An industrial park moves parcels between its buildings by hand cart and van. Its operator wants a small driverless delivery vehicle that carries them over the park's own roads and footpaths, among people on foot, in rain and full sun. Staff load it from one side at a building's door. Anyone beside it must be able to stop it. With its power gone it must hold on a ramp, and one person must still be able to release it and push it clear.

The park's software partner supplies the sensing kit, which the vehicle must house:
- a round roof scanner, 109 mm across, with a free view all round
- two flat-beam scanners, one to watch ahead and one behind, about 500 mm above the ground
- eight cameras, two facing each side, and eight ultrasonic sensors
- a computer of 260 × 220 × 80 mm and 180 W
- a message display of 480 × 160 mm, facing forward

The maker is a small vehicle workshop. It has no closed production moulds, and two fitters build each vehicle.

| Need | Target or limit |
|---|---|
| Vehicles a year | 50 |
| Overall length × width × height | at most 1,600 × 950 × 1,500 mm |
| Payload | 60 kg |
| Parcel space | at least 0.3 m³; must take a parcel of 600 × 400 × 400 mm |
| Empty mass | at most 120 kg |
| Speed on the level | at least 9 km/h |
| Slopes, laden | 5° without limit; short ramps of 15°, up and down |
| Stop from full speed, wet | within 2 m |
| Turn round without reversing | in a road 5.5 m wide |
| Thresholds to pass over | 70 mm high |
| Running between charges | at least 2 h |
| Supply | 48 V, to suit the park's chargers |
| Protection of electronics | IP54 |

**Design reasoning**

**What the ramp asks**

The brief's masses add up to 180 kg laden. My first weight list already runs over, so I size everything at 195 kg. On the 15° ramp the weight pulls with 195 × 9.81 × sin 15° = 495 N. Rolling drag at 2% adds 38 N. On 180 mm radius wheels that is 533 × 0.18 = 96 N m. The 5° slope asks 37 N m for as long as it lasts.

**Where the parcels go**

A low floor between the axles would be easy to load and steady. With a wheelbase of 860 mm and 360 mm tyres, though, only 500 mm is left between the tyres, and a 600 mm parcel won't lie lengthwise. So the floor runs flat over the wheels, with its top at 502 mm. The hold takes the rear and middle of the body. The computer, its converters and the controller board stand in a nose bay on the front of its bulkhead. The battery, the heaviest bought unit at 13 kg, stands on the belly pan between the axles, to win back some of the height that the floor costs.

The frame is welded from 30 mm square S355 tube, mostly 1.5 mm thick. With the whole payload on the middle of one cross rail, 590 N × 640 mm / 4 = 94 N m. Over 1,460 mm³ that is 65 MPa, or about 195 MPa in a 3 g jolt, against a yield of 355.

**Drive and brakes**

Two wheel motors would need two drivers and two holding brakes. One bought transaxle with a differential needs one of each. Its 800 W motor gives 2.55 N m at 3,000 rpm. Through 20:1 at 90% that is 46 N m at 150 rpm, with 137 N m for short spells, against the 37 and 96 needed.

A spring-applied brake on the motor acts on the rear wheels only. Going down the wet ramp, the rear tyres carry about a third of the weight and can hold some 280 N at a grip of 0.45, against a pull of 495 N. The vehicle would slide. So the front wheels get 160 mm cable discs of 50 N m each, together 100 / 0.18 = 555 N. One spring pulls both cables, and a small servo motor lifts or meters that pull, so a loss of power applies them. A lockable lever in the left flank lifts all three brakes for as long as it is held. A stop button sits above it, sunk in a cup. With that one alone, someone on the right would have to walk round to reach it, so a second sits in the right flank, ahead of the door. Its lead crosses the nose to the left one, which puts their contacts in series. Both act through a safety relay, independent of the software.

**Steering and springs**

Skid steering needs no linkage, but it scrubs all four tyres in every bend. The 5.5 m road is wide enough for car-type steering with a rack. Turning a braked front wheel on the spot takes about 478 N × 0.8 × 60 mm = 23 N m. With the wheels straight the steering arms are 85 mm long, so the rack needs 540 N. At full lock the inner wheel's lever shrinks to about 40 mm and the demand rises to 840 N. The gear motor gives 14 N m / 18 mm = 780 N continuously and 1,670 N at its peak. Parking at full lock therefore uses the peak rating for a moment.

The front wheels hang on equal double wishbones, 120 mm long. These pivot in a box of two 3 mm plates, posts and beams, set in line with the frame's nose rails. The transaxle has stiff half shafts, so the rear wheels move together on a swing frame with 230 mm arms. Travel is about 25 mm each way at both ends. Pivots run on hardened sleeves in bronze bushes.

**A body with a slit round each end**

For the shell I weigh three ways. Folded sheet panels leave many seams to the rain. Hand-laid glass fibre takes hours of skilled work on each body. Vacuum-formed ABS needs only an open tool, and gives roof and four walls in one piece, 4 mm thick. The walls lean just 1.1°, so the tool is built in sections round a wedge and draws inward from the cooled shell. Both bumpers come off one tool of their own.

The flat-beam scanners stand at the two ends and look out through 10 mm slits at 515 mm that wrap round the corners. The slits cut the end walls off from the frame below. Two aluminium tubes bonded across the rear wall therefore stiffen it, one just above the slit and one where hands push. Aluminium hoops at both ends of the hold carry its end walls, and the roof is screwed to them.

A kerb meets the bumper's lower edge. I allow 1.5 times the drive's peak push: 1.5 × 137 / 0.18 = 1,140 N. Two leaning 25 mm tube braces share it. Each sees 570 N × 0.33 m = 188 N m, or 190 MPa.

**The door**

A door hinged at its front edge would swing some 730 mm into the path. Hinged at the top, it reaches some 580 mm and shelters the opening. Two gooseneck ribs carry it round the seal to hidden hinges, and two 70 N gas struts hold it up. The seal presses the latch with 42 N. At a friction of 0.5 on a 25 mm claw that asks 0.5 N m, and the latch motor gives 1.5. The door's frame also has to stand a 300 N tug on the locked handle, which is still to be tested.

**Wiring, assembly and access**

Most power cables stay in the battery bay. Signals, 12 V leads and one 48 V feed for the converters pass through grommets into the nose. The transaxle's leads loop past the swing pivot, and the door's lead runs along the hinge axis, where it twists and keeps its length.

The frame is welded and coated first. Axles, steering, battery, floor and hold follow. The shell is fitted out on a bench, lowered on and bolted from below, then plugged in through the front hatch. The same hatch serves the nose bay's electronics, a lid in the hold's floor opens the fuses and motor drivers, and the battery drops out with the belly pan.

**Against the brief**

- Size: met, within 1,600 × 950 × 1,500 mm. 1,425 mm over the lamps; 844 mm over the handle and a front tyre at full lock; 1,335 mm high laden, about 1,350 empty.
- Sensing kit: housed, but the round scanner's view is only partly free. It sees level all round, while the roof hides some 15 m of ground behind the vehicle. The rear scanner, cameras and ultrasonic sensors must cover that. If the software partner finds they can't, the pedestal must grow.
- Payload, 60 kg: met in strength and torque by the frame and drive figures above; the welds' fatigue life has yet to be worked out.
- Parcel space: met. The block clear of door arms and rails is about 970 × 586 × 600 mm, or 0.34 m³ against 0.3. The doorway is clear for 696 × 455 mm, so the 600 × 400 × 400 mm parcel passes, with 55 mm of height left for the guards.
- Empty mass: missed. The parts add up to about 136 kg, 16 over. A battery for just the 2 h asked would save only some 4 kg. Drive and brakes are sized for the excess, so will the operator accept 136 kg?
- Speed: met, 150 rpm on these wheels is 10.2 km/h, against 9.
- Slopes: met in torque by calculation; grip on the wet ramp is to be tested, up and down. Going up, the rear tyres carry two thirds of the weight and hold some 554 N against 533; if they slip, grippier tyres are needed.
- Stopping: the front discs alone give 555 / 195 = 2.85 m/s², so 1.7 m with 0.1 s of delay; to be tested in the wet. Down the wet 15° ramp, hard braking takes more load off the rear tyres, so all three brakes together give only some 760 N. Then (760 − 495) / 195 = 1.36 m/s² gives 3.2 m: missed, so the board must cap the speed there.
- Stop for anyone beside it: met, with a button in each flank.
- Holding without power: the three brakes can use the grip of all four tyres, about 830 N in the wet against the ramp's 495 N; to be tested, as is pushing it clear with the lever held. Up the ramp that takes 533 N, and down it the freed vehicle pulls with 457 N: too much for one person, so missed there until a winch or a metered release is added. The lever, 1.25 m from the rear wall, also needs a grip beside it.
- Turning: met. The wheels reach about 31° inside and 24° outside, and the front corner sweeps a circle of 4.7 m, within the 5.5 m road.
- Thresholds: missed for a sharp edge. The underside clears it: the front suspension box is 109 mm up and sinks 25 in full bump, which leaves 84 mm. But to roll up a square 70 mm edge the front wheels need a push of about 956 N × 1.3 = 1,240 N, and the drive peaks at 137 / 0.18 = 760 N. That is enough for some 40 mm on dry ground. In the wet, at a grip of 0.45, the rear tyres push with only 956 × 0.45 = 430 N, enough for some 15 mm; anything higher needs a ramped edge. More torque won't help, as the rear tyres would need a grip of 1,240 / 956 = 1.3: can the operator ramp the park's sharp thresholds?
- Running time: I estimate 0.5 kW in all, so 1.44 kWh lasts nearly 3 h; to be tested.
- 48 V supply: met by the battery. Do the park's chargers give the socket's 54.6 V and fit its pilot contact?
- IP54: to be tested, for the nose bay and the sealed units under the floor.
- Full sun: not shown. The nose bay's temperature, with the 180 W computer and two fans, must be worked out.
- Fifty a year: suits open forming tools and welding jigs.

Some weak points remain. The high floor and the rear axle that can't roll mean the inner rear wheel lifts at an estimated 0.31 g, so bends must stay under 0.25 g. A 5° side slope adds 0.09 g and would lift the wheel, so the limit counts slope and bend together. The controller board keeps it, apart from the driving software on the computer. It takes the slope from a tilt sensor of its own and the bend from speed and steering angle. The steering can reach full lock in about 0.3 s, too soon for the brakes to slow the vehicle enough. So the board slows the drive first, and holds the steering back to what keeps the sum under 0.25 g at the speed of the moment. That must be proved on a side slope before release. The open door stands level with its frame about 1.17 m up. The striker hangs to 1.12 m and the struts' brackets to 1.03 m at the sides. Beside the brackets the door's ribs hang to 1.06 m at their necks and 1.08 m at the struts' feet. A loader must reach in under them all. The door's frame needs thick rubber guards against a rising head. The striker and brackets need them alongside, hanging lower, as the latch and struts leave no room on their edges; those by the brackets will take a little of the doorway's 455 mm. The guards make the door heavier, so its 70 N struts must be chosen again to hold it open, in the cold too. How thick the guards must be, how those on the ribs pass the struts and the door's lead, and what force the struts then need have still to be worked out. The model that follows has no guards, so safe loading is missed and it can't be released. The shell is 730 mm deep, so the sheet will thin as it forms, and wall thickness must be measured on the first ones.

design.py (build123d, millimetres) builds the pieces and their assembly, and ends with product, the parts list, where each made piece names the folder of its shop programs. Its other words: bodies: what moves as one, the first standing still; joins: how the copies of a body hold; joints: a tree, each at 0 in the pose drawn; stops: copies that meet at the end of a range; loops: pins that close a linkage; couples: gears, screws, belts and cables; rolls: how it runs on the floor; springs: their two ends; cables: drawn only; order: each copy with the way it comes from, and how far; show: about six seconds of the product at work; along: threaded on before the wire is fixed; bends: pressed aside as the other moves; carries: the load of its use; yearly: how many are made in a year; spec: the ratings, loads, sizes and flows of such a product; drives: what moves each axis; tools: tool points with their payload; unit: two parts of one bought reducer or screw. Part 1 of 6:

FILE: design.py
"""Driverless parcel vehicle. x to the right, y forward, z up, origin on the floor midway between the axles."""

import math
from functools import cache

from build123d import *


# Shell
LENGTH, WIDTH, HEIGHT = 1400, 800, 1200
BREAK_Z = 470
DRAFT = 1.1
CORNER_R, ROOF_R = 85, 45
WALL = 4
SEAM, PANEL_GAP = 0.5, 2
SLIT_Z, SLIT_H, SLIT_END_Y = 515, 10, 622
END_WINDOW, END_WINDOW_Z, END_LENS_X = (336, 54, 22), 1012, 116
SIDE_WINDOW, SIDE_WINDOW_Y, SIDE_WINDOW_Z, SIDE_LENS_Z, SIDE_WINDOW_T = (160, 150, 25), 520, 1040, 45, 8
DISPLAY_WINDOW, DISPLAY_Z = (480, 160, 20), 830
DISPLAY_HOLES = [(x, y) for x in (-232, 232) for y in (-72, 72)]
HATCH, HATCH_Z, HATCH_GAP, HATCH_LAP = (580, 390, 20), 757, 1.5, 24  # the nose bay's service hatch
HATCH_SCREWS = [(x, s * 186) for s in (1, -1) for x in range(-270, 271, 135)] + [(s * 281, t * 62) for s in (1, -1) for t in (1, -1)]
HATCH_PINS, HATCH_KNOBS = [(s * 200, 186) for s in (1, -1)], [(s * 200, -110) for s in (1, -1)]
OUTLET, OUTLET_X, OUTLET_Z = (92, 92, 8), 245, 1080  # the nose bay's air outlets
BACKING_LAP, LENS_HOLE, CAMERA_PITCH, POST_H = 15, 23, 48, 4
SONAR_HOLE, SIDE_SONAR_Y, SIDE_SONAR_Z = 20, 270, 596
STOP_HOLE, STOP_Y, STOP_Z, STOP_CUP_D, STOP_CUP_DEPTH = 22.5, 520, 850, 80, 22
LEVER_OPENING, LEVER_Y, LEVER_Z, LEVER_SCREW_RISE = (70, 170, 8), 555, 680, 96  # the brake release, under the stop button
WALL_RAIL_L, WALL_RAIL_Z = 620, (545, 850)
LIDAR_Y, PEDESTAL_R, PEDESTAL_TOP_R, PEDESTAL_H, PEDESTAL_BOLT_R = 545, 93, 82, 55, 62
PEDESTAL_BOLTS = [(PEDESTAL_BOLT_R * math.sin(math.radians(a)), PEDESTAL_BOLT_R * math.cos(math.radians(a))) for a in (60, 180, 300)]
LIDAR_CABLE_Y, LIDAR_CABLE_HOLE, LIDAR_PEG_X = -34, 20, 44
ANTENNA_AT, ANTENNA_HOLE = (235, 500), 12

# Bumpers and skirts
BUMPER_Z, BUMPER_EDGE_R, SPLIT_Y = 135, 10, 625
BUMPER_FLOOR_Y, BUMPER_FLOOR_X = 640, 368
LAMP, LAMP_X, LAMP_Z, LAMP_PITCH, INDICATOR_X = (140, 76, 6), 215, 398, 124, 33
END_SONAR_X, END_SONAR_Z = 270, 344
SILL_Z, SILL_H = 210, 25
ARCH_R, ARCH_Z, FLARE_R, FLARE_H, FLARE_SLOPE, FLARE_BLEND = 225, 215, 252, 7, 30, 10
SWITCH_Y, SWITCH_Z, SWITCH_HOLE, KEY_NOTCH = 90, 350, 22.5, 4.5  # main switch, charge port and key lock on the left skirt

# Door, in the plane of the right flank: u outward, v up from the colour break
DOOR_W, DOOR_V0, DOOR_V1, DOOR_R, DOOR_GAP, DOOR_TOP_GAP = 740, 60, 645, 30, 3.5, 6
GUTTER_T, GUTTER_DEPTH, GUTTER_LAP, GUTTER_LIP, GUTTER_TAPER = 3, 12, 22, 22, 15
HINGE_UV, STRUT_TOP_UV, STRUT_FOOT_UV = (-32, 688), (-42, 575), (-105, 358)
NECK_R, NECK_W, HINGE_EYE_R = 74, 24, 15
RIB_Y, PIN_D, PIN_L, PIN_HOLE, SHIM = 300, 10, 20, 8.2, 1
BOW_L, BOW_SCREW_X, STRIKER_SCREW_Y = 670, (250, 320), 20
DOOR_TUBE, DOOR_RAIL_V = 20, (102, 585)
HANDLE_L, HANDLE_OUT, HANDLE_SCREW_Y = 240, 30, 90
DOOR_OPEN, LATCH_TURN = 90, 45

# Stock
STEEL, PLATE, SHEET, THIN_SHEET, BRACKET = 3, 5, 2, 1.5, 3
TUBE, TUBE_WALL, THIN_WALL, TUBE_R = 30, 2, 1.5, 3
STEEL_BEND, SHEET_BEND, BRACKET_BEND, LINER_BEND = 4, 2, 4, 4
RIVET_NUT_D = 9
CLEAR = {3: 3.4, 4: 4.5, 5: 5.5, 6: 7, 8: 8.5}
CLINCH_HOLE, STANDOFF_HOLE = {4: 5.4, 5: 6.4, 6: 8.7, 8: 10.5}, {3: 4.2, 4: 7.1}
WIDE_WASHER = (6.6, 22, 0, 2)  # ISO 7094

# Frame
DECK_X, DECK_Y, DECK_Z = 335, 585, BREAK_Z + TUBE / 2
DECK_TOP = BREAK_Z + TUBE
BAY_X, BAY_Y, BAY_Z = 240, 160, 150
BAY_TOP = BAY_Z + TUBE / 2
NOSE_RAIL_X, PAN_NOSE_Y, PAN_SCREW_X, PAN_TOP = 60, 395, (70, 200), BAY_Z - TUBE / 2
FLOOR_X, FLOOR_SCREW_Y, FOOT_SCREW_X, FOOT_SCREW_Y, FOOT_T = 392, (45, 395, 550), 300, 35, 8
FLOOR_TOP = DECK_TOP + SHEET
FLOOR_OPENING, FLOOR_LAP, LID_SCREW_X = (430, 2 * BAY_Y - TUBE, 15), 28, 190
TOWER_SIDE, TOWER_LEG, TOWER_LAP, WELD_LAND, NUT_POCKET = 19, 22, 16, 5, 11
BRACE_TUBE, BRACE_R, BRACE_LEAN, BRACE_FOOT_Y, STAY_NUT_Y = 25, 2.5, 15, (654, 680), 670
STAY_KNEE_Z, STAY_TAB_Z, LAMP_BAR, STAY_RIB = 375, (322, 300), (142, 18), (12, 45)
MOUNT_IN, MOUNT_W, MOUNT_HOLE = 30, 50, 12  # the holes leave the shell 2 to each side
SKIRT_STAY_W, SKIRT_STAY_Y, SKIRT_STAY_Z, PAD_T, PAD_Z, CORNER_STAY_Y, CORNER_PAD_Z = 30, BAY_Y, 252, 9, (280, 430), 567, 449
PEG_D, PEG_HOLE, SKIRT_SLOT = 8, 14, 5  # a skirt hangs on pegs in rubber and grows in slots, 1.4 to each end in the sun
GUARD_X, GUARD_W, GUARD_SCREW_Y = 320, 130, 50
BATTERY, BATTERY_PLAY, STRAP_Y, STRAP_W, STRAP_SCREW_X, FOAM_T, FOAM_GAP = (330, 280, 125), 0.5, 80, 30, 184, 6, 4
HARNESS_X, HARNESS_DROP, AXLE_LEAD_X, RELEASE_X, AXLE_LEAD_RISE = (190, -185), 8, (95, 142, 171), 120, 20
TRAY, TRAY_Z, TRAY_SCREW = (416, 276, 20), 345, (194, 122)  # 7 of room to each side on its way up through the floor
LATCH_HOLE_X, LATCH_HOLE, RELEASE_AT, RELEASE_HOLE = 296, 26, (-238, 545), 20
SCANNER_Y, SCANNER_Z, SCANNER_SCREW_X, SCANNER_PITCH = 642, 452, 45, 40
FAN_X, FAN_Y, FAN_PITCH = 130, 507, 71.5
GROMMET_X, GROMMET_Y, GROMMET_HOLE = 36, 507, 44
HOOP_TUBE, HOOP_R, HOOP_TOP, HOOP_SCREW_Z = 25, 75, 1175, (600, 1000)
RUNG_Z, RUNG_SCREW_X, ROOF_SCREW_X = (685, 960), 110, 200
LINER_X, LINER_DROP, WALL_GAP, WALL_SEAL = 350, 2, 5.5, (15, 8)  # the end walls stop short of the shell, in a foam strip; the left wall is lower, under the roof's curve
APRON_Y, APRON_Z, LIDAR_ARM = 595, 537, (146, 146, 30)

# Wheels
AXLE_Y, WHEEL_R, TYRE_W = 430, 180, 80
REAR_X, FRONT_X = 340, 310
RIM_FACE, WHEEL_PCD, SPIGOT_D = 10, 90, 58  # four M8 on a 90 circle
HUB_FLANGE_D, HUB_FLANGE_T, HUB_IN, HUB_OUT, HUB_END = 110, 9, -19, 26, 30
BEARING_6204 = (20, 47, 14)
FRONT_FLANGE_T, DISC_D, DISC_T, DISC_PCD = 18, 160, 2, 76
CALLIPER_SCREWS = [(28, s * 22) for s in (1, -1)]

# Suspension
KINGPIN_X, ARM_L, ARM_GAP = 250, 120, 104
ARM_IN_X = 98
ARM_OUT_X = ARM_IN_X + ARM_L
ARM_Z = {"lower": WHEEL_R - ARM_GAP / 2, "upper": WHEEL_R + ARM_GAP / 2}
PIVOT_WIDE, PIVOT_NARROW, FORK_PLAY, END_PLAY = 90, 30, 0.3, 0.4  # the forks are welded on spacers and left bare; their bolts draw them up on the sleeves at 20 N m
BUSH_BORE, BUSH_D, BUSH_L, BUSH_FLANGE = 12, 16, 12, 2  # flanged bush, ISO 4379; pressed in, its bore closes to H8
JOURNAL_D, SLEEVE_BORE, SLEEVE_FLANGE, BOSS_D = 11.96, 8.2, (20, 1.5), 25  # sleeves and kingpins run in the bushes with 0.04 to 0.07 of play
SPAN_WIDE, SPAN_NARROW = (fork - FORK_PLAY - 2 * SLEEVE_FLANGE[1] - END_PLAY for fork in (PIVOT_WIDE, PIVOT_NARROW))  # over the bushes' flanges
CHEEK_H, CHEEK_JOG_X, DAMPER_ARM, ARM_PLATE_X = 28, 20, 70, (46, 98)
KNUCKLE_R, KNUCKLE_H, KNUCKLE_FACE, STEER_ARM_T, STUB_DEPTH = 17, 60, 38, 10, 22
KINGPIN_D, KINGPIN_L, KINGPIN_DEPTH, KNOCK_OUT_D, KEEPER_X, NIPPLE_X = 12, 120, 121, 6, -14, 4
STUB_PIN_D, STUB_PIN_IN, STUB_PIN_OFF = 5, 13, 11.3
CARRIER_H, CARRIER_BACK, CARRIER_THROAT, CARRIER_NOSE = 132, -47, -20, 14
CARRIER_W = SPAN_NARROW - 2 * BUSH_FLANGE
JAW_Z = KNUCKLE_H / 2 + BUSH_FLANGE + END_PLAY / 2
SET_SCREW_Z = 46
SWING_Y, REAR_DAMPER_Y, EAR_L = -200, -330, 45
HEEL_R, BUMP_HEEL, SWING_EYE_R, STOP_PAD_H = 8, 50, 20, 40
REAR_EYE_Z = WHEEL_R + EAR_L
REAR_DAMPER_X = BAY_X - PLATE / 2 - PIVOT_NARROW / 2
AXLE_TUBE_D, AXLE_BOLT_R = 50, 40
AXLE_BOLTS = [(AXLE_BOLT_R, 0), (0, AXLE_BOLT_R), (0, -AXLE_BOLT_R)]
DAMPER_L, DAMPER_STROKE, BUMP_STOP_GAP, REBOUND_GAP, REBOUND_H = 200, 16, 7, 15, 8
FRONT_SWING, REAR_SWING = 12, 6.5  # droop and bump, where the arms meet the frame; the rear axle droops onto the rubber in its dampers
SPRING_BORE, SPRING_FITTED, SPRING_SEAT = 34, 130, 38
FRONT_SPRING = (6, 6.5, 153)  # wire, coils, free length: 32 N/mm, 8 of preload at full droop; laden, it stands as drawn
REAR_SPRING = (5.5, 5.5, 150)  # 27.5 N/mm, 5 of preload at full droop; the wheels have 13 of droop left when empty, and 26 of bump when laden

# Steering
STEER_ARM, STEER_ARM_IN, TIE_ROD_L = 85, 25, 85
RACK_Y, RACK_Z = AXLE_Y - STEER_ARM, 195
RACK_BALL_X = KINGPIN_X - STEER_ARM_IN - TIE_ROD_L
RACK_D, RACK_HALF, RACK_PITCH_LINE, RACK_GAPS = 19.92, 127, 8, 15
MODULE, PINION_TEETH, BACKLASH = 2, 18, 0.12
PINION_R = MODULE * PINION_TEETH / 2
PINION_Y = RACK_Y - RACK_PITCH_LINE - PINION_R
PINION_W, PINION_HUB, PINION_SEAT, PINION_NECK = 20, 14, 14, 2
BEARING_6805, PINION_BEARING_Z, PINION_BEARING_SEAT, PINION_JOURNAL = (25, 37, 7), 6, 36.98, 25.01  # N7 and k5
RACK_TRAVEL, RACK_STOP = 36.3, 38
HOUSING_X, HOUSING_Y, HOUSING_Z, HOUSING_H = 45, (-35, 56), BAY_TOP + PLATE, 56
HOUSING_BOLTS = [(x, y) for x in (-33, 33) for y in (-26, 47)]
GEARHEAD_PILOT, GEARHEAD_PCD, PINION_BORE = 50, 70, 44  # 60 mm gearhead flange
RACK_BUSH_D, RACK_BUSH_SEAT, WIPER, ENCODER_PITCH = 26, 24, (26, 4), 34
VENT_GROOVE, VENT_D, VENT_Z = (4, 11), 3, 20  # the air passes from one boot to the other through the bushes and the pinion's chamber

# Transaxle
STAGE_RATIOS, GEARBOX_X, MOTOR_ANGLE, COUNTER_AT, MOTOR_AT = (4, 5), (-95, -15), 140, 70, 120

# Electrical units, each with its size, place on the tray, bulkhead or tower, screw size, height of the screws in its two feet, and sockets
TRAY_UNITS = {
    "Drive controller": ((180, 110, 50), (95, -55), 5, (-45, 45), [(-65, -12), (0, -30), (-65, -38), (76, -30), (-20, 30), (-55, 30)]),
    "Steering driver": ((120, 80, 35), (115, 65), 4, (-30, 30), [(-45, -5), (-45, 25), (-15, 25), (15, 25), (-15, -20), (40, -15), (-45, -28)]),
    "Fuse box": ((110, 80, 45), (-130, 70), 5, (-30, 30), [(-35, 0), (0, -25), (35, 25), (-35, 25), (35, -20)]),
    "Contactor": ((80, 60, 55), (-140, -82), 5, (-20, 20), [(-12, 20), (25, -18), (25, 8), (-25, -18), (0, -5), (-30, 2)]),
    "Safety relay": ((120, 50, 45), (-105, -12), 4, (0,), [(x, y) for y in (14, -14) for x in range(-48, 49, 24)]),
    "Precharge unit": ((40, 50, 25), (-12, 65), 4, (0,), [(0, -14), (0, 14)]),
}
CONVERTER = (4, (0,), [(0, -18), (0, 18)])
BULKHEAD_UNITS = {
    "Computer": ((260, 220, 80), (-140, 820), 5, (-95, 95), [(-100, -92), (20, -92), (60, -92), (100, -92), (100, 92), (60, 92)]),
    "Router": ((120, 85, 30), (190, 1040), 4, (0,), [(-30, -15), (30, 15), (30, -15)]),
    "Positioning unit": ((90, 70, 40), (0, 1015), 4, (-25, 25), [(-25, -15), (25, 15), (25, -15)]),
    "Converter 19 V": ((74, 74, 32), (-250, 610), *CONVERTER),
    "Converter 12 V": ((74, 74, 32), (-145, 610), *CONVERTER),
    "Converter 5 V": ((74, 74, 32), (-40, 610), *CONVERTER),
    "Sensor fuse box": ((110, 40, 25), (170, 912), 4, (0,), [(x, 0) for x in range(-44, 45, 22)]),
    "Connector panel": ((240, 70, 30), (180, 620), 4, (0,), [(x, y) for y in (16, -16) for x in range(-96, 97, 32)]),
}
TOWER_UNITS = {"Brake actuator": ((106, 64, 78), (0, WHEEL_R), 5, (-22, 22), [])}
UNITS, UNIT_FOOT = {**TRAY_UNITS, **BULKHEAD_UNITS, **TOWER_UNITS}, (14, 3)
PLUG_H = 12
BOARD, BOARD_AT, BOARD_T, STANDOFF_H = (120, 80), (170, 820), 1.6, 10
BOARD_HOLES = [(x, y) for x in (-55, 0, 55) for y in (-35, 35)]
COVER, COVER_WALL, GASKET_T, GASKET_GAP, COVER_BOSS_H, BOARD_LEAD = (140, 100, 45), 3, 2, 1.4, 7, 5
COVER_SLOT, COVER_SLOT_Y, COVER_LEAD_X = (104, 14), 24, range(-44, 45, 22)  # the longest plug is 20 x 6
COVER_SCREWS = [(s * (COVER[0] / 2 + 6), t * 30) for s in (1, -1) for t in (1, -1)]
BOARD_ROWS = {-1: ("supply", "drives", "brake", "contactor", "latch"), 1: ("fans", "front", "rear", "panel", "relay")}
BOARD_SOCKETS = {name: (x, row * COVER_SLOT_Y) for row, names in BOARD_ROWS.items() for x, name in zip(COVER_LEAD_X, names)}

# Screws: thread and length; those without a lock nut are set with medium thread locker
CAP_SCREWS = {
    "Wishbone bolt": (8, 110), "Pivot bolt": (8, 50), "Rod end bolt": (8, 45), "Transaxle bolt": (8, 16), "Calliper screw": (6, 16), "Rail screw": (6, 20),
    "Gearhead screw": (5, 16), "Housing screw": (6, 14), "Encoder screw": (3, 20), "Handle screw": (5, 16), "Camera screw": (3, 6),
    "Display screw": (3, 16), "Scanner screw": (4, 10), "Foot screw": (6, 20), "Latch screw": (6, 16),
}
BUTTON_SCREWS = {
    "Strap screw": (6, 12), "Pan screw": (6, 12), "Mudguard screw": (6, 12), "Bracket screw": (6, 12),
    "Floor screw": (6, 12), "Hold screw": (6, 16), "Bumper screw": (6, 14), "Fan screw": (4, 10), "Disc screw": (5, 12), "Keeper screw": (6, 12), "Lever screw": (6, 12),
    "Pedestal screw": (5, 14), "Board screw": (3, 6), "Cover screw": (4, 12), "Tray unit screw M4": (4, 8), "Tray unit screw M5": (5, 8), "Nose unit screw M4": (4, 8),
    "Nose unit screw M5": (5, 8), "Actuator screw": (5, 10), "Lid screw": (6, 14), "Hatch screw": (4, 6), "Knob screw": (4, 8), "Hinge screw": (6, 14), "Striker screw": (6, 12), "Lamp screw": (4, 20),
}
FLANGED_SCREWS = {"Body bolt": (8, 16), "Skirt screw": (6, 10), "Tray screw": (6, 10), "Roof screw": (6, 16)}

X, Y, Z = Vector(1, 0, 0), Vector(0, 1, 0), Vector(0, 0, 1)
BASE = (Align.CENTER, Align.CENTER, Align.MIN)
SIDES = {"right": 1, "left": -1}
LEAN = math.tan(math.radians(DRAFT))


def at(origin, z=Z, x=None):
    return Plane(origin, x_dir=x, z_dir=z).location


def on_wall(side, across=0, z=BREAK_Z, out=0, lower=False):
    """A place on the outside of the shell, or of the bumper below it: x along the wall, y up it, z out of it."""
    turn = {"rear": 0, "right": 90, "front": 180, "left": 270}[side]
    half = (WIDTH if side in SIDES else LENGTH) / 2
    return Rot(0, 0, turn) * Pos(0, -half, BREAK_Z) * Rot(90 + (DRAFT if lower else -DRAFT), 0, 0) * Pos(across, z - BREAK_Z, out)


def on_flank(y, uv):
    return on_wall("right", y, BREAK_Z + uv[1], uv[0]).position


def polar(radius, angle):
    return radius * math.cos(math.radians(angle)), radius * math.sin(math.radians(angle))


def outline(points, radius=0):
    """A closed outline; a third number on a point is that corner's own radius."""
    with BuildSketch() as sketch:
        with BuildLine():
            FilletPolyline(*[p[:2] for p in points], radius=[p[2] if len(p) > 2 else radius for p in points], close=True)
        make_face()
    face = sketch.face()
    return face if face.normal_at().Z > 0 else -face


def belt(circles):
    """The outline drawn tight round circles (x, y, r), listed anticlockwise."""
    touches = []
    for (x0, y0, r0), (x1, y1, r1) in zip(circles, circles[1:] + circles[:1]):
        angle = math.atan2(y1 - y0, x1 - x0) - math.acos((r0 - r1) / math.hypot(x1 - x0, y1 - y0))
        touches += [(x + r * math.cos(angle), y + r * math.sin(angle)) for x, y, r in ((x0, y0, r0), (x1, y1, r1))]
    with BuildSketch() as sketch:
        Polygon(*touches, align=None)
        for x, y, r in circles:
            with Locations((x, y)):
                Circle(r)
    return sketch.sketch


def bent(path, thickness, radius, width, y=0):
    """A strip bent along a centre line in XZ, its width along Y."""
    ways = [(Vector(b) - Vector(a)).normalized() for a, b in zip(path, path[1:])]
    corners = []
    for side in (1, -1):
        row = []
        for point, before, after in zip(path, ways[:1] + ways, ways + ways[-1:]):
            normal = Z.cross(before + after) / (1 + before.dot(after))
            turn = before.cross(after).Z * side
            corner = Vector(point) + normal * side * thickness / 2
            row.append((corner.X, corner.Y, 0 if abs(turn) < 1e-9 else radius if turn > 0 else radius + thickness))
        corners += row[::side]
    section = outline(corners)
    with BuildPart() as strip:
        extrude(Plane.XZ.offset(-y) * section, amount=width / 2, both=True)
    return strip.part


def turned(profile):
    """A solid of revolution about Z from (radius, z) corners."""
    section = outline(profile)
    with BuildPart() as solid:
        revolve(Plane.XZ * section, Axis.Z)
    return solid.part


def ring_profile(bore, outside, z0, z1, edge=0):
    r0, r1 = bore / 2, outside / 2
    if not edge:
        return [(r0, z0), (r1, z0), (r1, z1), (r0, z1)]
    return [(r0 + edge, z0), (r1 - edge, z0), (r1, z0 + edge), (r1, z1 - edge), (r1 - edge, z1), (r0 + edge, z1), (r0, z1 - edge), (r0, z0 + edge)]


def ring(*sizes):
    return turned(ring_profile(*sizes))


def drill(points, d, depth, way=Z):
    """Holes about the given way, reaching depth to each side of their points."""
    with Locations(*[Plane(p, z_dir=way) for p in points]):
        Hole(d / 2, depth)


def thread(d, start, end, male=False, pitch=None):
    coarse = {3: 0.5, 4: 0.7, 5: 0.8, 6: 1, 8: 1.25, 10: 1.5, 16: 2}
    return {"male": male, "d": d, "pitch": pitch or coarse[d], "from": list(start), "to": list(end)}


# ---------------------------------------------------------------- shell, bumpers and skirts

@cache
def tub(inset, depth, edge_r):
    """The body from the colour break up or down to a closed end, its walls leaning in by the draft."""
    with BuildPart() as body:
        with BuildSketch(Plane.XY.offset(BREAK_Z)):
            RectangleRounded(WIDTH - 2 * inset, LENGTH - 2 * inset, CORNER_R - inset)
        extrude(amount=math.copysign(abs(depth) - inset, depth), taper=DRAFT)
        fillet(body.faces().sort_by(Axis.Z)[-1 if depth > 0 else 0].edges(), edge_r - inset)
    return body.part


SHELL_FACES = {
    "rear": Plane((0, -LENGTH / 2, 0), x_dir=X, z_dir=-Y), "front": Plane((0, LENGTH / 2, 0), x_dir=-X, z_dir=Y),
    "right": Plane((WIDTH / 2, 0, 0), x_dir=Y, z_dir=X), "left": Plane((-WIDTH / 2, 0, 0), x_dir=-Y, z_dir=-X),
}
DOOR_OPENING, DOOR_Z = (DOOR_W, DOOR_V1 - DOOR_V0, DOOR_R), BREAK_Z + (DOOR_V0 + DOOR_V1) / 2
SHELL_OPENINGS = {
    "rear": [((0, END_WINDOW_Z), END_WINDOW)],
    "front": [((0, END_WINDOW_Z), END_WINDOW), ((0, HATCH_Z), HATCH), *[((s * OUTLET_X, OUTLET_Z), OUTLET) for s in (1, -1)]],
    "right": [((SIDE_WINDOW_Y, SIDE_WINDOW_Z), SIDE_WINDOW), ((0, DOOR_Z), DOOR_OPENING)],
    "left": [((-SIDE_WINDOW_Y, SIDE_WINDOW_Z), SIDE_WINDOW), ((-LEVER_Y, LEVER_Z), LEVER_OPENING)],
}
LEFT_HOLES = [((-STOP_Y, STOP_Z), STOP_CUP_D)] + [((s * SIDE_SONAR_Y, SIDE_SONAR_Z), SONAR_HOLE) for s in (1, -1)]
LEVER_HOLES = [((-LEVER_Y, LEVER_Z + s * LEVER_SCREW_RISE), CLEAR[6]) for s in (1, -1)]
SHELL_HOLES = {"left": LEFT_HOLES + LEVER_HOLES, "right": [((STOP_Y, STOP_Z), STOP_CUP_D)]}
ROOF_HOLES = [((x, LIDAR_Y + y), CLEAR[5]) for x, y in PEDESTAL_BOLTS] + [((0, LIDAR_Y + LIDAR_CABLE_Y), LIDAR_CABLE_HOLE), (ANTENNA_AT, ANTENNA_HOLE)]


def make_shell():
    with BuildPart() as shell:
        add(tub(0, HEIGHT - BREAK_Z, ROOF_R))
        add(tub(WALL, HEIGHT - BREAK_Z, ROOF_R), mode=Mode.SUBTRACT)
        for side, openings in SHELL_OPENINGS.items():
            with BuildSketch(SHELL_FACES[side]):
                for centre, size in openings:
                    with Locations(centre):
                        RectangleRounded(*size)
                for centre, d in SHELL_HOLES.get(side, []):
                    with Locations(centre):
                        Circle(d / 2)
            extrude(amount=-25, mode=Mode.SUBTRACT)
        with BuildSketch(Plane.YZ):
            with Locations(*[(s * (SLIT_END_Y + 50), SLIT_Z) for s in (1, -1)]):
                SlotOverall(100, SLIT_H)
        extrude(amount=WIDTH, both=True, mode=Mode.SUBTRACT)
        for centre, d in ROOF_HOLES:
            drill([(*centre, HEIGHT)], d, 2 * WALL)
    return shell.part


LAMP_SCREWS = [(s * LAMP_PITCH / 2, 0) for s in (1, -1)]
BUMPER_HOLES = [((s * END_SONAR_X, END_SONAR_Z), SONAR_HOLE) for s in (1, -1)] + [
    ((s * LAMP_X + x, LAMP_Z), 8 if x else 14) for s in (1, -1) for x, _ in [(0, 0), *LAMP_SCREWS]]  # the bumper has 2 to each side under its lamps
BUMPER_FOOT_HOLE = 12  # leaves the bumper 3 to each side
BUMPER_RELIEF = [(-BUMPER_FLOOR_X, 15 - SPLIT_Y, 0), (-BUMPER_FLOOR_X, -BUMPER_FLOOR_Y, 10), (BUMPER_FLOOR_X, -BUMPER_FLOOR_Y, 10), (BUMPER_FLOOR_X, 15 - SPLIT_Y, 0)]


def make_bumper():
    relief = outline(BUMPER_RELIEF)
    with BuildPart() as bumper:
        add(tub(0, BUMPER_Z - BREAK_Z, BUMPER_EDGE_R))
        add(tub(WALL, BUMPER_Z - BREAK_Z, BUMPER_EDGE_R), mode=Mode.SUBTRACT)
        split(bisect_by=Plane.XZ.offset(SPLIT_Y))
        split(bisect_by=Plane.XY.offset(BREAK_Z - PANEL_GAP), keep=Keep.BOTTOM)
        extrude(Plane.XY.offset(BUMPER_Z) * relief, amount=2 * WALL, both=True, mode=Mode.SUBTRACT)
        for (x, z), d in BUMPER_HOLES:
            drill([(x, -LENGTH / 2, z)], d, 15, Y)
        drill([(s * LAMP_X, -STAY_NUT_Y, BUMPER_Z) for s in (1, -1)], BUMPER_FOOT_HOLE, 2 * WALL)
    return bumper.part


@cache
def skirt_form(inset):
    """The flank below the colour break with its arch lips and sill bead: x along it, y the height, z out of it."""
    back = inset * math.tan(math.radians(FLARE_SLOPE / 2))
    run = FLARE_H / math.tan(math.radians(FLARE_SLOPE))
    bead = outline([(-60, -inset), (SILL_Z + SILL_H + run - back, -inset), (SILL_Z + SILL_H - back, FLARE_H - inset, FLARE_BLEND - inset), (-60, FLARE_H - inset)])
    lip = turned([(0, 0), (FLARE_R - back, 0), (FLARE_R - back - run, FLARE_H, FLARE_BLEND - inset), (0, FLARE_H)])
    with BuildPart() as form:
        with Locations((0, 220, -inset - 20)):
            Box(LENGTH + 20, 560, 20, align=BASE)
        with Locations(*[(s * AXLE_Y, ARCH_Z, -inset) for s in (1, -1)]):
            add(lip)
        extrude(Plane.YZ * bead, amount=AXLE_Y, both=True)
    return form.part


def skirt(holes):
    with BuildPart() as panel:
        add(skirt_form(0))
        add(skirt_form(WALL), mode=Mode.SUBTRACT)
        with Locations((0, (SILL_Z + BREAK_Z - PANEL_GAP) / 2, -WALL)):
            Box(2 * (SPLIT_Y - PANEL_GAP), BREAK_Z - PANEL_GAP - SILL_Z, 20, align=BASE, mode=Mode.INTERSECT)
        drill([(s * AXLE_Y, ARCH_Z) for s in (1, -1)], 2 * ARCH_R, 20)
        for centre, d in holes:
            drill([centre], d, 20)
    return panel.part


SWITCH_SPOTS = [(s * SWITCH_Y, SWITCH_Z) for s in (1, 0, -1)]
SWITCH_HOLES = [((x, z + rise), d) for x, z in SWITCH_SPOTS for rise, d in ((0, SWITCH_HOLE), (SWITCH_HOLE / 2, KEY_NOTCH))]


def make_right_skirt():
    return skirt([])


def make_left_skirt():
    return skirt(SWITCH_HOLES)


END_LENSES = [(s * END_LENS_X, 0) for s in (1, -1)]
SIDE_LENSES = [(0, s * SIDE_LENS_Z) for s in (1, -1)]


def pane(opening, thickness, lenses):
    w, h, r = opening
    with BuildPart() as window:
        with BuildSketch():
            RectangleRounded(w - 2 * SEAM, h - 2 * SEAM, r - SEAM)
        extrude(amount=thickness)
        if lenses:
            drill(lenses, LENS_HOLE, 2 * thickness)
    return window.part


def make_end_window():
    return pane(END_WINDOW, WALL, END_LENSES)


def make_side_window():
    return pane(SIDE_WINDOW, SIDE_WINDOW_T, SIDE_LENSES)


def make_display_window():
    return pane(DISPLAY_WINDOW, WALL, [])


def camera_screws(lenses):
    return [(x + s * CAMERA_PITCH / 2, y) for x, y in lenses for s in (1, -1)]


def camera_plate(opening, lenses):
    with BuildPart() as plate:
        with BuildSketch():
            RectangleRounded(opening[0] + 2 * BACKING_LAP, opening[1] + 2 * BACKING_LAP, opening[2])
        extrude(amount=SHEET)
        drill(lenses, LENS_HOLE, 10)
        drill(camera_screws(lenses), STANDOFF_HOLE[3], 10)
    return plate.part


def make_end_camera_plate():
    return camera_plate(END_WINDOW, END_LENSES)


def make_side_camera_plate():
    return camera_plate(SIDE_WINDOW, SIDE_LENSES)


def make_display_frame():
    w, h, r = DISPLAY_WINDOW
    with BuildPart() as frame:
        with BuildSketch():
            RectangleRounded(w + 2 * BACKING_LAP, h + 2 * BACKING_LAP, r)
            RectangleRounded(w - 2 * BACKING_LAP, h - 2 * BACKING_LAP, 5, mode=Mode.SUBTRACT)
        extrude(amount=SHEET)
        drill(DISPLAY_HOLES, STANDOFF_HOLE[3], 10)
    return frame.part


def hatch_size(inset):
    w, h, r = HATCH
    return w - 2 * inset, h - 2 * inset, max(r - inset, 5)


def make_nose_hatch():
    """Carries the display, and opens the nose bay with the shell in place. With its screws out it hangs on two pins, and is drawn off by its knobs."""
    with BuildPart() as hatch:
        with BuildSketch():
            RectangleRounded(*hatch_size(HATCH_GAP))
            with Locations((0, DISPLAY_Z - HATCH_Z)):
                RectangleRounded(*DISPLAY_WINDOW, mode=Mode.SUBTRACT)
        extrude(amount=SHEET)
        drill(HATCH_SCREWS + HATCH_PINS + HATCH_KNOBS, CLEAR[4], 10)
    return hatch.part


def make_hatch_frame():
    with BuildPart() as frame:
        with BuildSketch():
            RectangleRounded(*hatch_size(-BACKING_LAP))
            RectangleRounded(*hatch_size(HATCH_LAP), mode=Mode.SUBTRACT)
        extrude(amount=SHEET)
        drill(HATCH_SCREWS, STANDOFF_HOLE[4], 10)
        drill(HATCH_PINS, 4, 10)
    return frame.part


def make_stop_cup():
    """Sinks the stop button into the flank, so that its head stays within the vehicle's width."""
    r, floor = STOP_CUP_D / 2, -STOP_CUP_DEPTH
    return turned([(STOP_HOLE / 2, floor), (r - 12, floor, 3), (r, -WALL), (r + 12, -WALL), (r + 12, -WALL - 3), (r + 1.5, -WALL - 3), (r - 10.5, floor - WALL, 5), (STOP_HOLE / 2, floor - WALL)])


def make_pedestal():
    wall, deck = 3, 5
    cup = turned([(0, PEDESTAL_H), (PEDESTAL_TOP_R, PEDESTAL_H, 12), (PEDESTAL_R, 0), (PEDESTAL_R - wall, 0),
                  (PEDESTAL_TOP_R - wall + 1, PEDESTAL_H - deck, 8), (0, PEDESTAL_H - deck)])
    with BuildPart() as pedestal:
        add(cup)
        with Locations(*PEDESTAL_BOLTS):
            Cylinder(7, PEDESTAL_H - deck, align=BASE)
        with Locations(*[(s * LIDAR_PEG_X, 0, PEDESTAL_H) for s in (1, -1)]):
            Cone(1.9, 1.6, 4, align=BASE)
        drill(PEDESTAL_BOLTS, 6, 12)
        drill([(0, 0, PEDESTAL_H)], 6.8, 2 * deck)  # the lidar's 1/4-20 screw
        drill([(0, LIDAR_CABLE_Y, PEDESTAL_H)], LIDAR_CABLE_HOLE, 2 * deck)
    return pedestal.part


MOUNT_PATH = [(-MOUNT_IN - 13, BRACKET / 2), (-BRACKET / 2 - LEAN * BRACKET / 2, BRACKET / 2), (-BRACKET / 2 - LEAN * 31, 31)]


def make_shell_bracket():
    strip = bent(MOUNT_PATH, BRACKET, BRACKET_BEND, MOUNT_W)
    with BuildPart() as bracket:
        add(strip)
        drill([(-MOUNT_IN, 0, 0)], CLINCH_HOLE[8], 5)
    return bracket.part


# ---------------------------------------------------------------- door

APERTURE = (DOOR_OPENING[0] - 2 * GUTTER_LIP, DOOR_OPENING[1] - 2 * GUTTER_LIP, 15)
GUTTER_SIZE = (DOOR_OPENING[0] + 2 * GUTTER_LAP + 6, DOOR_OPENING[1] + 2 * GUTTER_LAP)


@cache
def gutter_form(grow):
    """The flange that is bonded behind the door opening, and the step that carries the seal; z points into the hold."""
    spread = grow * math.tan(math.radians(45 - GUTTER_TAPER / 2))
    with BuildPart() as form:
        with Locations((0, 0, grow - 20)):
            Box(GUTTER_SIZE[0] + 60, GUTTER_SIZE[1] + 60, 20, align=BASE)
        with BuildSketch(Plane.XY.offset(grow)):
            RectangleRounded(DOOR_OPENING[0] + 4 + 2 * spread, DOOR_OPENING[1] + 4 + 2 * spread, DOOR_R + 2 + spread)
        extrude(amount=GUTTER_DEPTH, taper=GUTTER_TAPER)
        levels = form.edges().filter_by(lambda e: e.bounding_box().size.Z < 0.01 and abs(e.center().X) < GUTTER_SIZE[0] / 2 and abs(e.center().Y) < GUTTER_SIZE[1] / 2)
        fillet(levels.group_by(Axis.Z)[-1], 3 + grow)
        fillet(form.edges().filter_by(lambda e: e.bounding_box().size.Z < 0.01 and abs(e.center().Z - grow) < 0.01 and abs(e.center().X) < GUTTER_SIZE[0] / 2 and abs(e.center().Y) < GUTTER_SIZE[1] / 2), 3 + GUTTER_T - grow)
    return form.part


def make_gutter():
    with BuildPart() as gutter:
        add(gutter_form(GUTTER_T))
        add(gutter_form(0), mode=Mode.SUBTRACT)
        Box(*GUTTER_SIZE, 30, align=BASE, mode=Mode.INTERSECT)
        with BuildSketch():
            RectangleRounded(*APERTURE)
        extrude(amount=30, mode=Mode.SUBTRACT)
    return gutter.part


def make_door_skin():
    """Its top edge swings past the shell with 3 to spare."""
    w, h, r = DOOR_OPENING
    with BuildPart() as skin:
        with BuildSketch():
            with Locations((0, (DOOR_GAP - DOOR_TOP_GAP) / 2)):
                RectangleRounded(w - 2 * DOOR_GAP, h - DOOR_GAP - DOOR_TOP_GAP, r - DOOR_GAP)
        extrude(amount=WALL)
        drill([(s * SIDE_SONAR_Y, SIDE_SONAR_Z - DOOR_Z) for s in (1, -1)], SONAR_HOLE, 10)
        drill([(s * HANDLE_SCREW_Y, BREAK_Z + DOOR_RAIL_V[0] - DOOR_Z) for s in (1, -1)], CLEAR[5], 10)
    return skin.part


HINGE_BUSH_D, HINGE_BUSH_BORE, HINGE_BUSH_BODY = 14, PIN_D + 0.1, 18


def make_door_rib():
    """Stiffener and hidden gooseneck hinge arm in one; x is u and y is v."""
    (hu, hv), (fu, fv) = HINGE_UV, STRUT_FOOT_UV
    inner, foot = -WALL - DOOR_TUBE - 4, DOOR_RAIL_V[0] - DOOR_TUBE / 2 - 4
    spine = outline([(-WALL, foot, 2), (-WALL, hv - NECK_R - 4), (inner, hv - NECK_R - 8), (inner, fv + 55, 20), (fu - 28, fv, 13), (inner, fv - 55, 20), (inner, foot, 6)])
    with BuildPart() as rib:
        with BuildSketch():
            with Locations(HINGE_UV):
                Circle(NECK_R + NECK_W)
                Circle(NECK_R, mode=Mode.SUBTRACT)
            with Locations((-WALL, hv + HINGE_EYE_R)):
                Rectangle(200, 200, align=(Align.MAX, Align.MAX), mode=Mode.INTERSECT)
            with Locations((hu, hv + HINGE_EYE_R)):
                Rectangle(NECK_R + NECK_W / 2, NECK_W, align=(Align.MAX, Align.MAX))
            with Locations(HINGE_UV):
                Circle(HINGE_EYE_R)
            add(spine)
        extrude(amount=PLATE)
        drill([HINGE_UV], HINGE_BUSH_D, 10)
        drill([STRUT_FOOT_UV], PIN_HOLE, 10)
    return rib.part


def tube(length, size=TUBE, mitred=False, radius=TUBE_R, wall=TUBE_WALL):
    """Square tube along X, about its middle; mitred ends are longest on the +Y side."""
    with BuildPart() as piece:
        with BuildSketch(Plane.YZ):
            RectangleRounded(size, size, radius)
            RectangleRounded(size - 2 * wall, size - 2 * wall, radius - wall, mode=Mode.SUBTRACT)
        extrude(amount=length / 2 + size * mitred, both=True)
        for s in (1, -1) if mitred else ():
            split(bisect_by=Plane((s * length / 2, 0, 0), z_dir=(-s, 1, 0)))
    return piece.part


def pierced(blank, holes, size=TUBE):
    """Holes (x, face, d) through one wall of a tube."""
    with BuildPart() as piece:
        add(blank)
        for x, face, d in holes:
            drill([X * x + face * size / 2], d, TUBE_WALL + 1, face)
    return piece.part


DOOR_RAIL_L, DOOR_RAIL_R = 2 * RIB_Y, 2.5
DOOR_RAIL_HOLES = [(s * HANDLE_SCREW_Y, face, d) for s in (1, -1) for face, d in ((Z, CLEAR[5]), (-Z, 11))] + [(s * STRIKER_SCREW_Y, -Y, RIVET_NUT_D) for s in (1, -1)]
BOW_HOLES = [(x, -Y, RIVET_NUT_D) for x in BOW_SCREW_X]


def make_door_rail():
    return pierced(tube(DOOR_RAIL_L, DOOR_TUBE, radius=DOOR_RAIL_R), DOOR_RAIL_HOLES, DOOR_TUBE)


def make_roof_bow():
    """Spreads the hinge's moment over the roof's width."""
    return pierced(tube(BOW_L, DOOR_TUBE, radius=DOOR_RAIL_R), BOW_HOLES, DOOR_TUBE)


def make_wall_rail():
    """Bonded across the rear wall, which the slit cuts off from its brackets: one over the slit, and one where hands push."""
    return tube(WALL_RAIL_L, DOOR_TUBE, radius=DOOR_RAIL_R, wall=THIN_WALL)


LATCH_U, STRIKER_EYE = -62, (26, 13, 2)
STRIKER_SCREWS = [(s * STRIKER_SCREW_Y, -WALL - DOOR_TUBE / 2) for s in (1, -1)]


def make_striker():
    """The latch's claw comes up through its eye; its slots set the squeeze of the door seal."""
    with BuildPart() as striker:
        with BuildSketch():
            with Locations((0, -WALL - 2)):
                RectangleRounded(2 * STRIKER_SCREW_Y + 20, 8 - LATCH_U, 5, align=(Align.CENTER, Align.MAX))
            with Locations((0, LATCH_U)):
                RectangleRounded(*STRIKER_EYE, mode=Mode.SUBTRACT)
            with Locations(*STRIKER_SCREWS):
                SlotCenterToCenter(3, CLEAR[6], rotation=90, mode=Mode.SUBTRACT)
        extrude(amount=STEEL)
    return striker.part


HANDLE_SECTION = [(-8, 0), (8, 0), (8, HANDLE_OUT), (-22, HANDLE_OUT), (-22, HANDLE_OUT - 5), (-8, HANDLE_OUT - 5)]
HANDLE_RADII = [0, 0, 5, 2, 2, 3]
HANDLE_TAP = 11


def handle_section():
    return outline([(*p, r) for p, r in zip(HANDLE_SECTION, HANDLE_RADII)])


def make_handle():
    section = handle_section()
    with BuildPart() as handle:
        extrude(Plane.YZ * section, amount=HANDLE_L / 2, both=True)
        drill([(s * HANDLE_SCREW_Y, 0, 0) for s in (1, -1)], 5, HANDLE_TAP + 3)
    return handle.part


HINGE, STRUT_TOP, STRUT_FOOT = (on_flank(0, uv) for uv in (HINGE_UV, STRUT_TOP_UV, STRUT_FOOT_UV))
ROOF_IN = HEIGHT - WALL
BOW_Z = ROOF_IN - DOOR_TUBE / 2


def make_hinge_bracket():
    """Hangs on a roof bow and carries the hinge pin and the gas strut; y is the height."""
    inner, outer = BOW_SCREW_X[0] - 15, BOW_SCREW_X[1] + 15
    cheek = outline([(inner, ROOF_IN - 1, 5), (outer, ROOF_IN - 1, 5), (HINGE.X + 14, HINGE.Z + 10, 14), (HINGE.X + 14, HINGE.Z - 20, 20),
                     (STRUT_TOP.X + 13, STRUT_TOP.Z - 13, 10), (STRUT_TOP.X - 15, STRUT_TOP.Z - 13, 10), (inner, HINGE.Z + 10, 20)])
    with BuildPart() as bracket:
        extrude(cheek, amount=PLATE)
        drill([(p.X, p.Z) for p in (HINGE, STRUT_TOP)], PIN_HOLE, 10)
        drill([(x, BOW_Z) for x in BOW_SCREW_X], CLEAR[6], 10)
    return bracket.part


HINGE_BUSH_L = PLATE + PIN_L - 0.2
HINGE_BUSH_PROFILE = [(HINGE_BUSH_BORE / 2 + 0.5, 0), (HINGE_BUSH_D / 2 - 0.5, 0), (HINGE_BUSH_D / 2 + 0.03, 0.5), (HINGE_BUSH_D / 2 + 0.03, PLATE), (HINGE_BUSH_BODY / 2, PLATE),
                      (HINGE_BUSH_BODY / 2, HINGE_BUSH_L - 0.5), (HINGE_BUSH_BODY / 2 - 0.5, HINGE_BUSH_L), (HINGE_BUSH_BORE / 2 + 0.5, HINGE_BUSH_L), (HINGE_BUSH_BORE / 2, HINGE_BUSH_L - 0.5), (HINGE_BUSH_BORE / 2, 0.5)]


def make_hinge_bush():
    return turned(HINGE_BUSH_PROFILE)


# ---------------------------------------------------------------- frame

CROSS_L, POST_L = 2 * DECK_X - TUBE, BREAK_Z - BAY_TOP
NOSE_RAIL_Y = (BAY_Y + TUBE / 2, AXLE_Y - TUBE / 2 - STEEL)
PAN_NOSE_SCREW_Y = PAN_NOSE_Y - 15
VENT = 4
FOOT_HOLES = [(s * FOOT_SCREW_X, Z, RIVET_NUT_D) for s in (1, -1)]
# Name: length on the centre line, mitred, holes
FRAME_TUBES = {
    "Side rail": (2 * DECK_Y, True, [(s * y, Z, RIVET_NUT_D) for s in (1, -1) for y in FLOOR_SCREW_Y] + [(s * AXLE_Y + t * GUARD_SCREW_Y, -Z, RIVET_NUT_D) for s in (1, -1) for t in (1, -1)]),
    "End rail": (2 * DECK_X, True, FOOT_HOLES + [(s * SCANNER_SCREW_X, Y, RIVET_NUT_D) for s in (1, -1)]),
    "Cross rail": (CROSS_L, False, [(s * LID_SCREW_X, Z, RIVET_NUT_D) for s in (1, -1)]),
    "Tower rail": (CROSS_L, False, FOOT_HOLES),
    "Post": (POST_L, False, [(0, Z, VENT)]),
    "Bay rail": (2 * BAY_X, True, [(s * x, -Z, RIVET_NUT_D) for s in (1, -1) for x in PAN_SCREW_X]),
    "Bay side": (2 * BAY_Y, True, []),
    "Nose rail": (NOSE_RAIL_Y[1] - NOSE_RAIL_Y[0], False, [(PAN_NOSE_SCREW_Y - sum(NOSE_RAIL_Y) / 2, -Z, RIVET_NUT_D)]),
    "Swing tube": (2 * BAY_X - PLATE, False, [(0, -Z, VENT)]),
    "Tower post": (ARM_GAP + TUBE, False, [(z, Z, NUT_POCKET) for z in UNITS["Brake actuator"][3]]),
    "Tower beam": (2 * NOSE_RAIL_X - TUBE, False, [(0, -Z, VENT)]),
}
FRAME_WALLS = {name: TUBE_WALL if name in ("Nose rail", "Swing tube") else THIN_WALL for name in FRAME_TUBES}


def frame_tube(name):
    length, mitred, holes = FRAME_TUBES[name]
    return pierced(tube(length, mitred=mitred, wall=FRAME_WALLS[name]), holes)


def make_side_rail():
    return frame_tube("Side rail")


def make_end_rail():
    return frame_tube("End rail")


def make_cross_rail():
    return frame_tube("Cross rail")


def make_tower_rail():
    return frame_tube("Tower rail")


def make_post():
    return frame_tube("Post")


def make_bay_rail():
    return frame_tube("Bay rail")


def make_bay_side():
    return frame_tube("Bay side")


def make_nose_rail():
    return frame_tube("Nose rail")


def make_swing_tube():
    return frame_tube("Swing tube")


def make_tower_post():
    """Stands between the towers, in line with a nose rail; its holes clear the nuts of the brake actuator."""
    return frame_tube("Tower post")


def make_tower_beam():
    """Joins the tower posts at the height of two wishbones' pivots."""
    return frame_tube("Tower beam")


def foot_holes(unit):
    (w, _, _), _, _, heights, _ = unit
    return [(s * (w + UNIT_FOOT[0]) / 2, y) for s in (1, -1) for y in heights]


def unit_screws(unit):
    x0, y0 = unit[1]
    return [(x0 + x, y0 + y) for x, y in foot_holes(unit)]


FRONT_DAMPER_X, FRONT_EYE_Z = ARM_IN_X + DAMPER_ARM, ARM_Z["upper"] + DAMPER_L


def make_tower():
    """One of the two plates that carry the front wishbones and dampers, and make a box with the posts and beams between them; y is the height. Its jaws stop the upper wishbone's web."""
    side, waist, low, eye = ARM_IN_X + TOWER_SIDE, NOSE_RAIL_X + TUBE / 2 + WELD_LAND, ARM_Z["lower"] - TOWER_SIDE, FRONT_EYE_Z - 17
    deck, head = ARM_Z["upper"] + TUBE / 2 + WELD_LAND, BREAK_Z - 8
    jaw = lambda x: (STEEL / 2 + x * math.sin(math.radians(FRONT_SWING))) / math.cos(math.radians(FRONT_SWING))
    stop = [(TOWER_SIDE, 36, 10), (38, jaw(38) + 10, 3), (38, jaw(38), 1), (TOWER_SIDE, jaw(TOWER_SIDE), 2)]
    stops = [(ARM_IN_X + x, ARM_Z["upper"] + s * z, r) for s in (-1, 1) for x, z, r in stop[::-s]]
    lug = [(FRONT_DAMPER_X - 18, head, 12), (FRONT_DAMPER_X - 18, eye, 16), (FRONT_DAMPER_X + 18, eye, 16), (FRONT_DAMPER_X + 18, BREAK_Z + TOWER_LAP, 4)]
    both_sides = lambda half: outline(half + [(-x, y, r) for x, y, r in half[::-1]])
    plate = both_sides([(side, low, 19), (side, low + 41, 12), (waist, low + 51, 8), (waist, low + 77, 8), *stops, (side, head, 12), *lug])
    window = both_sides([(NOSE_RAIL_X + 12, deck, 12), (NOSE_RAIL_X + 12, deck + 25, 20), (side - TOWER_LEG, deck + 65, 20), (side - TOWER_LEG, head, 12)])
    with BuildPart() as tower:
        with BuildSketch():
            add(plate)
            add(window, mode=Mode.SUBTRACT)
            with Locations((0, WHEEL_R)):
                RectangleRounded(2 * (NOSE_RAIL_X - WELD_LAND) - TUBE, ARM_GAP - TUBE - 2 * WELD_LAND, 8, mode=Mode.SUBTRACT)
        extrude(amount=STEEL)
        drill([(s * ARM_IN_X, z) for s in (1, -1) for z in ARM_Z.values()], BOSS_D + 0.2, 10)
        drill([(s * FRONT_DAMPER_X, FRONT_EYE_Z) for s in (1, -1)], CLEAR[8], 10)
        drill(unit_screws(UNITS["Brake actuator"]), CLINCH_HOLE[5], 10)
    return tower.part


def make_ear():
    with BuildPart() as ear:
        with BuildSketch():
            Circle(TUBE / 2 - 1)
            Rectangle(EAR_L, TUBE - 2, align=(Align.MIN, Align.CENTER))
        extrude(amount=STEEL)
        Hole(CLEAR[8] / 2)
    return ear.part


def make_stop_pad():
    """Leads the blow of a trailing arm's heel into the side walls of the post."""
    with BuildPart() as pad:
        with BuildSketch():
            RectangleRounded(TUBE, STOP_PAD_H, 3)
        extrude(amount=PLATE)
    return pad.part

def make_tray_tab():
    """Wraps the inner corner of a post, and carries a corner of the power tray."""
    (x, y), post_x, post_y = TRAY_SCREW, BAY_X - TUBE / 2, BAY_Y - TUBE / 2
    plan = outline([(post_x, post_y, 0), (post_x, post_y + 24, 0), (post_x - 12, post_y + 24), (x - 12, y + 8), (x - 12, y - 12), (x + 8, y - 12), (post_x + 24, post_y - 12), (post_x + 24, post_y, 0)], 4)
    with BuildPart() as tab:
        extrude(plan, amount=STEEL)
        drill([TRAY_SCREW], CLINCH_HOLE[6], 10)
    return tab.part


PIVOT_TUBE_L = SPAN_WIDE - 2 * BUSH_FLANGE
PIVOT_TUBE_PROFILE, SWING_BOSS_PROFILE = (ring_profile(BUSH_D, BOSS_D, -length / 2, length / 2, 0.5) for length in (PIVOT_TUBE_L, CARRIER_W))


def sleeve_profile(fork, d=JOURNAL_D):
    """Half of a pivot's sleeve. Its flange lies on the fork at z = 0 and spreads the bolt's load; the two halves meet in the middle."""
    bore, journal, rim, thick, length = SLEEVE_BORE / 2, d / 2, SLEEVE_FLANGE[0] / 2, SLEEVE_FLANGE[1], (fork - FORK_PLAY) / 2
    tip = JOURNAL_D / 2 - 0.3
    return [(bore, -length), (tip, -length), (journal, journal - tip - length), (journal, -thick), (rim, -thick), (rim, -0.3), (rim - 0.3, 0), (bore + 0.3, 0), (bore, -0.3)]


def make_pivot_tube():
    return turned(PIVOT_TUBE_PROFILE)


def make_swing_boss():
    return turned(SWING_BOSS_PROFILE)


def make_long_sleeve():
    return turned(sleeve_profile(PIVOT_WIDE))


def make_short_sleeve():
    return turned(sleeve_profile(PIVOT_NARROW))


ENCODER_HOLES = [(s * ENCODER_PITCH / 2, 0) for s in (1, -1)]


def make_steering_plate():
    with BuildPart() as plate:
        with BuildSketch():
            with Locations((0, sum(HOUSING_Y) / 2)):
                RectangleRounded(2 * NOSE_RAIL_X + 8, HOUSING_Y[1] - HOUSING_Y[0] + 12, 4)
        extrude(amount=PLATE)
        Hole(11.2)
        drill(HOUSING_BOLTS, CLEAR[6], 10)
        drill(ENCODER_HOLES, 3, 10)
    return plate.part


STAY_Z = BREAK_Z - STEEL / 2
BRACE_TOP, BRACE_FOOT_Z, BRACE_SLANT = BREAK_Z - STEEL, BUMPER_Z + WALL + STEEL, Vector(polar(1, BRACE_LEAN))
BRACE_L = (BRACE_TOP - BRACE_FOOT_Z) / BRACE_SLANT.X


def behind_bumper(z):
    """The middle of a strip that lies on the bumper's inner face."""
    return LENGTH / 2 - WALL - STEEL / 2 - LEAN * (BREAK_Z - z), z


def beside_brace(z, out):
    """A point so far outward of a bumper brace's centre line."""
    return DECK_Y + ((BRACE_TOP - z) * BRACE_SLANT.Y + out) / BRACE_SLANT.X, z


BUMPER_STAY_PATH = [(DECK_Y - TUBE / 2 - WELD_LAND, STAY_Z), behind_bumper(STAY_Z), behind_bumper(STAY_KNEE_Z), *[beside_brace(z, (BRACE_TUBE + STEEL) / 2) for z in STAY_TAB_Z]]
PAD_X = WIDTH / 2 - WALL - PAD_T
STAY_TOP = [(DECK_X - TUBE / 2 + 5, STAY_Z), (PAD_X - STEEL / 2, STAY_Z)]
SKIRT_STAY_PATH = [*STAY_TOP, (PAD_X - STEEL / 2, SKIRT_STAY_Z), (BAY_X + TUBE / 2, SKIRT_STAY_Z)]
SKIRT_STAY_SLOTS = [(Plane((PAD_X, 0, sum(PAD_Z) / 2), x_dir=Z, z_dir=X), 115), (Plane((BAY_X + 68, 0, SKIRT_STAY_Z)), 80)]
CORNER_STAY_PATH = [*STAY_TOP, (PAD_X - STEEL / 2, CORNER_PAD_Z - 12)]
